Hand-over note: thermal block for 5 inch tube furnaces

I spent the day with a laboratory that runs horizontal tube furnaces with quartz process tubes. Heat runs along the tube to the vacuum flanges and ages their O-rings. They want a thermal block, a removable heat baffle, one for each end of the tube. With their sister sites we expect 300 blocks a year.

**Fit.** The tube bore is 122 to 124 mm. The block goes in before the flange and lies loose at the edge of the furnace casing. There is 100 mm of room along the tube. It may weigh 500 g at most.

**Heat.** The furnace runs at up to 1,050 °C and ramps at 5 K a minute. The O-rings must stay below 180 °C.

**Vacuum and gas.** They pump to 0.00001 mbar, roughing at up to 1.5 litres a second, and can't wait for a wet block to dry out. The gases are air, nitrogen, argon, oxygen and forming gas, up to 2 standard litres a minute at atmospheric pressure. No metal and nothing organic may be in the hot tube.

**Thermocouple.** A 6.35 mm sheath, held on the tube's axis, has to pass the block.

**Handling.** Gloved fingers need at least 40 mm to hold, on the flange side. The block is drawn out with a wire hook; allow a 10 N pull. Between runs it stands on end on a bench, and a 1.5 N touch on its edge must not rock it.

**Upkeep.** It is washed in alcohol and deionised water. The laboratory wants to take it apart by hand or with ordinary open spanners, and to replace only what is chipped.

**Cost.** Aim for a works cost of 250 euros, with all tooling paid off over the first year's blocks.

## Design

### What the tube asks for

The block must stop radiation and hot gas, yet let process gas and a sheath through. It seals nothing, so the pressure is nearly the same on all sides. The mechanical loads are small: its own weight, a 10 N hook pull and the force of a hand tightening a thread. The harder load is growth. Between 20 and 1,050 °C, any two materials that grow differently will work against each other.

### Two shields instead of a plug

A ceramic fibre plug is the cheap answer. At 100 mm long in a 122 mm bore it fills 1.17 litres, about 90% of it pores. That is a litre of sponge for water, and it fails on pump-down.

Dense plates across the tube hold no water. One plate would fall over, and a black one only halves the radiation. Two black plates cut it to a third, by 1/(N + 1). A third plate would bring a quarter, but adds 83 g to a 430 g block and breaks the 500 g limit. I take two.

### Quartz for the plates

Alumina plates of the same size would weigh 147 g each and take the block to about 560 g. They also crack more easily when heated unevenly. Stress per kelvin of restrained growth is roughly stiffness times expansion: 370,000 x 8e-6 = 3 MPa for alumina, 72,000 x 0.55e-6 = 0.04 MPa for fused quartz. The discs are fused quartz, ground matt on both faces to scatter the light.

They are 120 mm in diameter, which leaves 2 to 4 mm of play in the bore and covers 93 to 96% of it.

The hook sets the thickness. I count only a 24 mm strip between the posts, less the 11 mm centre hole. The moment is 10 x 70 / 4 = 175 N mm. At 3.5 mm thick that gives 6.6 MPa, against a cautious 7 MPa for ground quartz. At 2.5 mm it would be 13 MPa, and 6 mm discs would take the block to about 550 g.

### Two posts, off the axis

A solid central post would block the sheath. Two posts on 70 mm centres leave the axis free and stop the discs turning on each other.

Quartz rods welded to the discs would be clean and light, but one chip would scrap the whole block. Screwed posts come apart, so each post has a spacer between the discs, a sleeve outside the outer disc and a foot under the inner one. All are alumina, which bears the heat and the gases.

The length is shared out from the hand inwards. The sleeve is 44 mm long for the 40 mm grip. The spacer holds the discs 31 mm apart, which puts the centre of mass about 10 mm inside the outer disc, so the block lies on both rims. The total is 7.5 + 3.6 + 31 + 3.6 + 44 = 89.7 mm.

### Clamping alumina, not quartz

If the threads squeezed the discs, the quartz would take every hard turn of the hand. Instead, each spacer has a 16.5 mm spigot at both ends, 3.6 mm long, passing through a 3.5 mm disc. The nuts tighten on the spigot ends. The disc lies captive with 0.1 mm of end play, which grows to 0.13 mm when hot.

A spigot grows 16.5 x 7.45e-6 x 1,030 = 0.13 mm more than its 17 mm hole, so 0.37 mm of the 0.5 mm play remains. The two posts must stay separate. One alumina base across both would grow 0.54 mm more than the discs over 70 mm, and jam.

### Threads bought ready-made

Metal is ruled out, so the threads are alumina too. Firing scatters sizes by about 1%, and grinding threads afterwards is dear. I buy M12 studs and nuts in alumina and cement them into plain bores and hexagons with 0.2 mm of room all round. The cement is alumina with no organic binder.

The 60 mm stud passes through the spacer. It engages all 10.8 mm of the sleeve's nut and all 6 mm of the foot's thin nut, and stands 4 mm and 1 mm beyond them.

A firm hand at 1 N m gives about 335 N at a friction of 0.2. That is 335 / 76 = 4.4 MPa at the thread root before the notch is counted. A hard 3 N m gives about 1,000 N and 13 MPa. With the notch I estimate up to 57 MPa, against 250 MPa or more for alumina. A nut bearing on one edge would raise that about sixfold, so the stud must stand square. A spanner's full leverage would snap it. Limits for squareness and spanner torque must be worked out before release.

The threads are open at their outer ends, and the room round each spigot vents through the end play. No blind hole holds gas.

### Feet wider than the posts

The feet are 36 mm across. A push down on the rim tips the block over the feet's edge at 4.2 x 17.6 / 42.4 = 1.7 N. Feet of the posts' own 24 mm would let go at 1.0 N.

A slanting push, or one at the sleeve tops, needs a wider base than the feet can give. So each block is to ship with a bench plate of alumina, 130 mm across and 9.5 mm thick, 2 mm more than the feet. The feet drop into a round-ended slot of 110 x 40 mm, which centres the block, and the inner disc rests on the plate out to its rim. The plate lies loose on the bench and is too wide to enter the tube by mistake. The model shows the block alone, without it.

### Making 300 a year

Injection moulding would suit the alumina, but a set of moulds at perhaps 30,000 euros would put 100 euros on each block. Pressing and green machining need far less tooling.

- **Discs** are cut from quartz plate and ground. This asks for one thickness, and chamfers of 0.3 mm against chipping.
- **Spacers** are pressed isostatically as tubes, cut green, fired, then ground on ends, spigots and shoulders. The thinnest wall is 2.05 mm, at the spigots, and less only at their chamfered ends.
- **Sleeves** are pressed on a mandrel that forms bore and pocket. The hexagon is wider than the bore beyond it, so the mandrel draws out.
- **Feet** are die-pressed, with the hexagon right through.
- **Bench plates** are cut green from a pressed alumina slab, fired, then ground flat on both faces.

The spanner flats are 20.7 and 21.7 mm across, 0.3 mm under the 21 and 22 mm spanners, so they still fit after firing.

### Putting it together

1. Cement the nuts into sleeves and feet, face down on a flat plate, so they set flush.
2. Cement a stud through each spacer, held square by a nut run up on each ground spigot. Remove those nuts and fire at 1,100 °C.
3. Stand the feet up, lay on the first disc and screw a matched pair of spacers through it.
4. Add the second disc and screw on the sleeves by hand. Both discs must still shift freely.

### Check against the brief

- **Bore 122 to 124 mm:** met, 120 mm discs.
- **Length 100 mm:** met, 89.7 mm.
- **Mass 500 g:** met, 430 g.
- **1,050 °C and 5 K a minute:** materials chosen for it; cycling to be tested.
- **O-rings below 180 °C:** to be tested. Frosted quartz lets some short-wave radiation through, so it shields less well than black plates, and the posts conduct about 0.2 W per kelvin across the gap.
- **0.00001 mbar:** to be tested. Washing in alcohol and deionised water harms neither quartz nor alumina, but the cement is slightly porous and may need baking out, which the laboratory can't wait for. Pump-down straight after a wash must be measured; if it is slow, the joints need a denser cement.
- **Roughing at 1.5 litres a second:** to be tested. I estimate that in the narrowest bore the block starts to move between 2 and 3.
- **Gas flow:** met. The rim gap is at least 380 mm², so 2 litres a minute passes at about 0.4 m/s when hot.
- **No metal, nothing organic:** met, all quartz, alumina and alumina cement with no organic binder.
- **Sheath on the axis:** met. In a 124 mm bore the disc lies 2 mm low, so 6.35 + 2 x 2 = 10.35 mm is the least that clears, and the hole in both discs is 11 mm. A 9 mm hole would push the sheath 0.7 mm aside there and pass it freely only in bores up to 122.6 mm, though it would let slightly less heat through.
- **Grip 40 mm:** met, 44 mm.
- **Hook pull 10 N:** to be tested. The strip estimate of 6.6 MPa leaves out the peak at the edge of the hole. The whole disc must first be calculated with its hole, and made thicker if the peak passes 7 MPa. The pull is 60 mm above the tube floor and the centre of mass 13 mm behind the outer face of the outer disc, on whose edge the block tips. Above a friction of 13 / 60 = 0.22 the block tips a few degrees until it bears on the tube. Draw it slowly.
- **Touch of 1.5 N:** missed as drawn. The bench plate, which isn't in the model yet, would stop the tipping but not the end play. On its bare feet the block takes a touch on the disc rims straight down, at 1.7 N, or level, at 1.6 N. It fails for a slanting one, down and outwards, where 4.2 x 17.6 / 62 = 1.2 N can tip it, and at the top of the sleeves, 89.7 mm up, where 4.2 x 17.6 / 89.7 = 0.8 N sideways can tip it. On the plate it tips only over the inner disc's edge, 59.7 mm out. That takes at least 4.2 x 59.7 / 38.1 = 6.6 N on the outer disc's rim, and 4.2 x 59.7 / 82.2 = 3 N sideways at the sleeve tops. Within the end play the outer rim still dips about 0.4 mm and the sleeve tops lean about 0.3 mm. Either the play must shrink or the laboratory must say whether that counts as rocking. The plate is one more piece to pay for and keep clean.
- **Taking apart and replacing:** to be tested after hot running, since the round feet have no flats for a spanner. If they stick, flats must be added. Discs, spacers, sleeves and feet change singly, the alumina pieces with their cemented threads. A new spacer must match the other's length within 0.02 mm, so all spacers must be ground to one length, not only in pairs.
- **250 euros:** not costed. It needs quotes for all pieces and the bench plate, with the tooling spread over 300 blocks.

design.py (build123d, millimetres) builds the pieces and their assembly, and ends with product, the parts list, where each made piece names the folder of its shop programs. Its other words: joins: how the copies of a body hold; order: each copy with the way it comes from, and how far; yearly: how many are made in a year; spec: the ratings, loads, sizes and flows of such a product.

FILE: design.py
"""Thermal block for a 5 inch tube furnace: two frosted quartz discs on two posts of screwed alumina standoffs."""
from build123d import *


# Discs
DISC_D = 120
DISC_T = 3.5  # ground, within 0.02
DISC_CHAMFER = 0.3
GAS_HOLE_D = 11  # passes gas, a thermocouple or the pulling hook
POST_CENTRES = 70
POST_HOLE_D = 17

# Posts
POST_D = 24
POST_CHAMFER = 0.4
FLATS_UNDER = 0.3  # under the spanner's size, so that it goes on after firing
SPACER_L, SPACER_AF, SPACER_FLAT_L = 31, 21 - FLATS_UNDER, 21
SLEEVE_L, SLEEVE_AF, SLEEVE_FLAT_L = 44, 22 - FLATS_UNDER, 20
WAIST_DEPTH = 0.15  # leaves a fine step round the sleeve at each end of its flats
MOUTH_D, MOUTH_R = 16.5, 0.7
CORNER_R = 0.5  # at the ends of the spanner flats
FOOT_D, FOOT_H = 36, 7.5

# The nuts tighten on the spacer's spigots, so the clamp is all alumina and holds when hot; the quartz lies free in it
SPIGOT_D = POST_HOLE_D - 0.5  # grows 0.13 more than its hole at 1050 C
SPIGOT_L = DISC_T + 0.1
SPIGOT_EDGE = 0.3  # chamfer at its end and radius at its root

# Alumina stud to DIN 976 M12 x 60, nut to ISO 4032 and thin nut to ISO 4035; tightened dry by hand, to about 1 N m
STUD_D, STUD_L, PITCH, TIP_CHAMFER = 12, 60, 1.75, 1
NUT_AF, NUT_H, THIN_NUT_H = 18, 10.8, 6
# Stud and nuts are set in alumina cement, in place of threads in the fired pieces
CEMENT = 0.2
POCKET_DEPTH, POCKET_R = NUT_H + CEMENT, 1

# The stack, from the floor up
STUD_Z = 0.5  # its tip stays clear of the bench
LOWER_DISC_Z = FOOT_H
SPACER_Z = FOOT_H + SPIGOT_L
UPPER_DISC_Z = SPACER_Z + SPACER_L
SLEEVE_Z = UPPER_DISC_Z + SPIGOT_L
HEIGHT = SLEEVE_Z + SLEEVE_L
POST_X = (-POST_CENTRES / 2, POST_CENTRES / 2)
SPACER_TURN = (0, 90)  # where the flats point once tight, left and right
SLEEVE_TURN = (30, -20)


def post(length, across_flats, flat_length):
    """A chamfered length of post with two spanner flats at its middle."""
    with BuildPart() as body:
        with BuildSketch():
            Circle(POST_D / 2)
        extrude(amount=length)
        chamfer(body.edges().filter_by(GeomType.CIRCLE), POST_CHAMFER)
        with BuildSketch(Plane.YZ):
            with Locations((0, length / 2)), GridLocations(across_flats + POST_D, 0, 2, 1):
                RectangleRounded(POST_D, flat_length, CORNER_R)
        extrude(amount=POST_D / 2, both=True, mode=Mode.SUBTRACT)
    return body.part


def hex_pocket():
    """The outline that turns a nut, with room for the cement."""
    with BuildSketch() as pocket:
        RegularPolygon(NUT_AF / 2 + CEMENT, 6, major_radius=False)
        fillet(pocket.vertices(), POCKET_R)
    return pocket.sketch


def make_disc():
    with BuildPart() as disc:
        with BuildSketch():
            Circle(DISC_D / 2)
        extrude(amount=DISC_T)
        Hole(GAS_HOLE_D / 2)
        with Locations([(x, 0) for x in POST_X]):
            Hole(POST_HOLE_D / 2)
        chamfer(disc.edges().filter_by(GeomType.CIRCLE), DISC_CHAMFER)
    return disc.part


def make_spacer():
    """With its stud, a standoff that is male at both ends: its flats hold against the sleeve and the foot."""
    with BuildPart() as spacer:
        add(post(SPACER_L, SPACER_AF, SPACER_FLAT_L))
        with BuildSketch(Plane.XY.offset(-SPIGOT_L)):
            Circle(SPIGOT_D / 2)
        extrude(amount=SPACER_L + 2 * SPIGOT_L)
        roots = spacer.edges().filter_by(GeomType.CIRCLE).filter_by(lambda edge: edge.radius == SPIGOT_D / 2)
        fillet(roots.sort_by(Axis.Z)[1:3], SPIGOT_EDGE)
        Hole(STUD_D / 2 + CEMENT)
        ends = spacer.edges().group_by(Axis.Z)
        chamfer(ends[0] + ends[-1], SPIGOT_EDGE)
    return spacer.part


def make_sleeve():
    """With its nut, which is set flush with its ground end, a long nut over the upper disc."""
    with BuildPart() as sleeve:
        add(post(SLEEVE_L, SLEEVE_AF, SLEEVE_FLAT_L))
        with BuildSketch(Plane.XY.offset(SLEEVE_L / 2)):
            Circle(POST_D)
            Circle(POST_D / 2 - WAIST_DEPTH, mode=Mode.SUBTRACT)
        extrude(amount=SLEEVE_FLAT_L / 2, both=True, mode=Mode.SUBTRACT)
        Hole(MOUTH_D / 2)
        fillet(sleeve.faces().sort_by(Axis.Z)[-1].inner_wires()[0].edges(), MOUTH_R)
        with BuildSketch():
            add(hex_pocket())
        extrude(amount=POCKET_DEPTH, mode=Mode.SUBTRACT)
    return sleeve.part


def make_foot():  # with its thin nut, set flush with its ground top, a thumb nut under the lower disc
    with BuildPart() as foot:
        with BuildSketch():
            Circle(FOOT_D / 2)
            add(hex_pocket(), mode=Mode.SUBTRACT)
        extrude(amount=FOOT_H)
        chamfer(foot.edges().filter_by(Plane.XY), POST_CHAMFER)
    return foot.part


def make_stud():
    with BuildPart() as stud:
        with BuildSketch():
            Circle(STUD_D / 2)
        extrude(amount=STUD_L)
        chamfer(stud.edges().filter_by(GeomType.CIRCLE), TIP_CHAMFER)
    return stud.part


def make_nut(height=NUT_H):  # without its chamfers
    with BuildPart() as nut:
        with BuildSketch():
            RegularPolygon(NUT_AF / 2, 6, major_radius=False)
        extrude(amount=height)
        Hole(STUD_D / 2)
    return nut.part


def make_thin_nut():
    return make_nut(THIN_NUT_H)


if __name__ == "__main__":
    disc, spacer, sleeve, foot = make_disc(), make_spacer(), make_sleeve(), make_foot()
    stud, nut, thin_nut = make_stud(), make_nut(), make_thin_nut()
    assembly = Compound(children=[
        *[Location((0, 0, z)) * disc for z in (LOWER_DISC_Z, UPPER_DISC_Z)],  # Disc
        *[Location((x, 0, SPACER_Z), turn) * spacer for x, turn in zip(POST_X, SPACER_TURN)],  # Spacer
        *[Location((x, 0, STUD_Z)) * stud for x in POST_X],  # Stud
        *[Location((x, 0, SLEEVE_Z), turn) * sleeve for x, turn in zip(POST_X, SLEEVE_TURN)],  # Sleeve
        *[Location((x, 0, SLEEVE_Z), turn) * nut for x, turn in zip(POST_X, SLEEVE_TURN)],  # Nut
        *[Location((x, 0, 0)) * foot for x in POST_X],  # Foot
        *[Location((x, 0, FOOT_H - THIN_NUT_H)) * thin_nut for x in POST_X],  # Thin nut
    ])


def thread(male, length):
    return [{"male": male, "d": STUD_D, "pitch": PITCH, "from": [0, 0, 0], "to": [0, 0, length]}]


def cemented(piece, way):
    """Both copies of a piece, each built aside with its threaded insert, which goes in from that way."""
    return [{"group": f"{piece} {n}", "steps": [{"put": [f"{piece}-{n}"]},
                                                {"put": [f"{INSERTS[piece]}-{n}"], "from": way, "travel": 60}]}
            for n in (1, 2)]


ALUMINA = {"material": "ceramic Al2O3", "finish": "#f0eddf ceramic"}
UP, DOWN = [0, 0, 1], [0, 0, -1]
INSERTS = {"Spacer": "Stud", "Sleeve": "Nut", "Foot": "Thin nut"}
IN_TUBE = [f"{piece}-{n}" for piece in ("Disc", *INSERTS, *INSERTS.values()) for n in (1, 2)]
# In use the block lies on its rims, and the discs carry the posts by their smooth spigots, with 0.1 of end play.
product = {
    "name": "Quartz thermal block for a 5 inch tube furnace",
    "yearly": 300,
    "pieces": {
        "Disc": {"folder": "disc", "material": "quartz glass", "finish": "#f2f4f6 frosted quartz"},
        "Spacer": {"folder": "spacer", **ALUMINA},
        "Sleeve": {"folder": "sleeve", **ALUMINA},
        "Foot": {"folder": "foot", **ALUMINA},
        "Stud": {"bought": "alumina threaded stud M12 x 60", "grams": 22, "threads": thread(True, STUD_L), **ALUMINA},
        "Nut": {"bought": "alumina hexagon nut M12", "grams": 7.5, "threads": thread(False, NUT_H), **ALUMINA},
        "Thin nut": {"bought": "alumina thin hexagon nut M12", "grams": 4, "threads": thread(False, THIN_NUT_H),
                     **ALUMINA},
    },
    # Alumina cement with no organic binder, fired at 1100 C before the discs go on. The nuts set face down on a flat
    # plate, and the stud with a nut run up on each ground spigot, which holds it square.
    "joins": [[f"{insert}-{n}", f"{piece}-{n}", "glue"] for piece, insert in INSERTS.items() for n in (1, 2)],
    "order": [
        *cemented("Foot", UP),
        *cemented("Spacer", UP),
        *cemented("Sleeve", DOWN),
        {"put": ["@Foot 1", "@Foot 2"]},
        {"put": ["Disc-1"], "from": UP, "travel": 40},
        {"put": ["@Spacer 1", "@Spacer 2"], "from": UP, "travel": 50},
        {"put": ["Disc-2"], "from": UP, "travel": 60},
        {"put": ["@Sleeve 1", "@Sleeve 2"], "from": UP, "travel": 60},
    ],
    "spec": {
        "size": [DISC_D, DISC_D, HEIGHT],
        "grams": 430,
        # The rims lie loose in a tube bore of 122 to 124
        "mates": [[f"Disc-{n}", "5 inch furnace bore", [0, 0, z], UP]
                  for n, z in enumerate((LOWER_DISC_Z, UPPER_DISC_Z), 1)],
        "vacuum": IN_TUBE,  # these lie in the vacuum and seal nothing
        "wetted": IN_TUBE,
        "meets": ["air", "N2", "Ar", "O2", "forming gas"],
        "mbar": 1e-5,
        "bake_c": 1050,
        "range_c": [20, 1050],
        "loads": [{"on": "Disc-2", "newtons": 10, "way": UP, "at": [GAS_HOLE_D / 2, 0, UPPER_DISC_Z]}],
    },
}
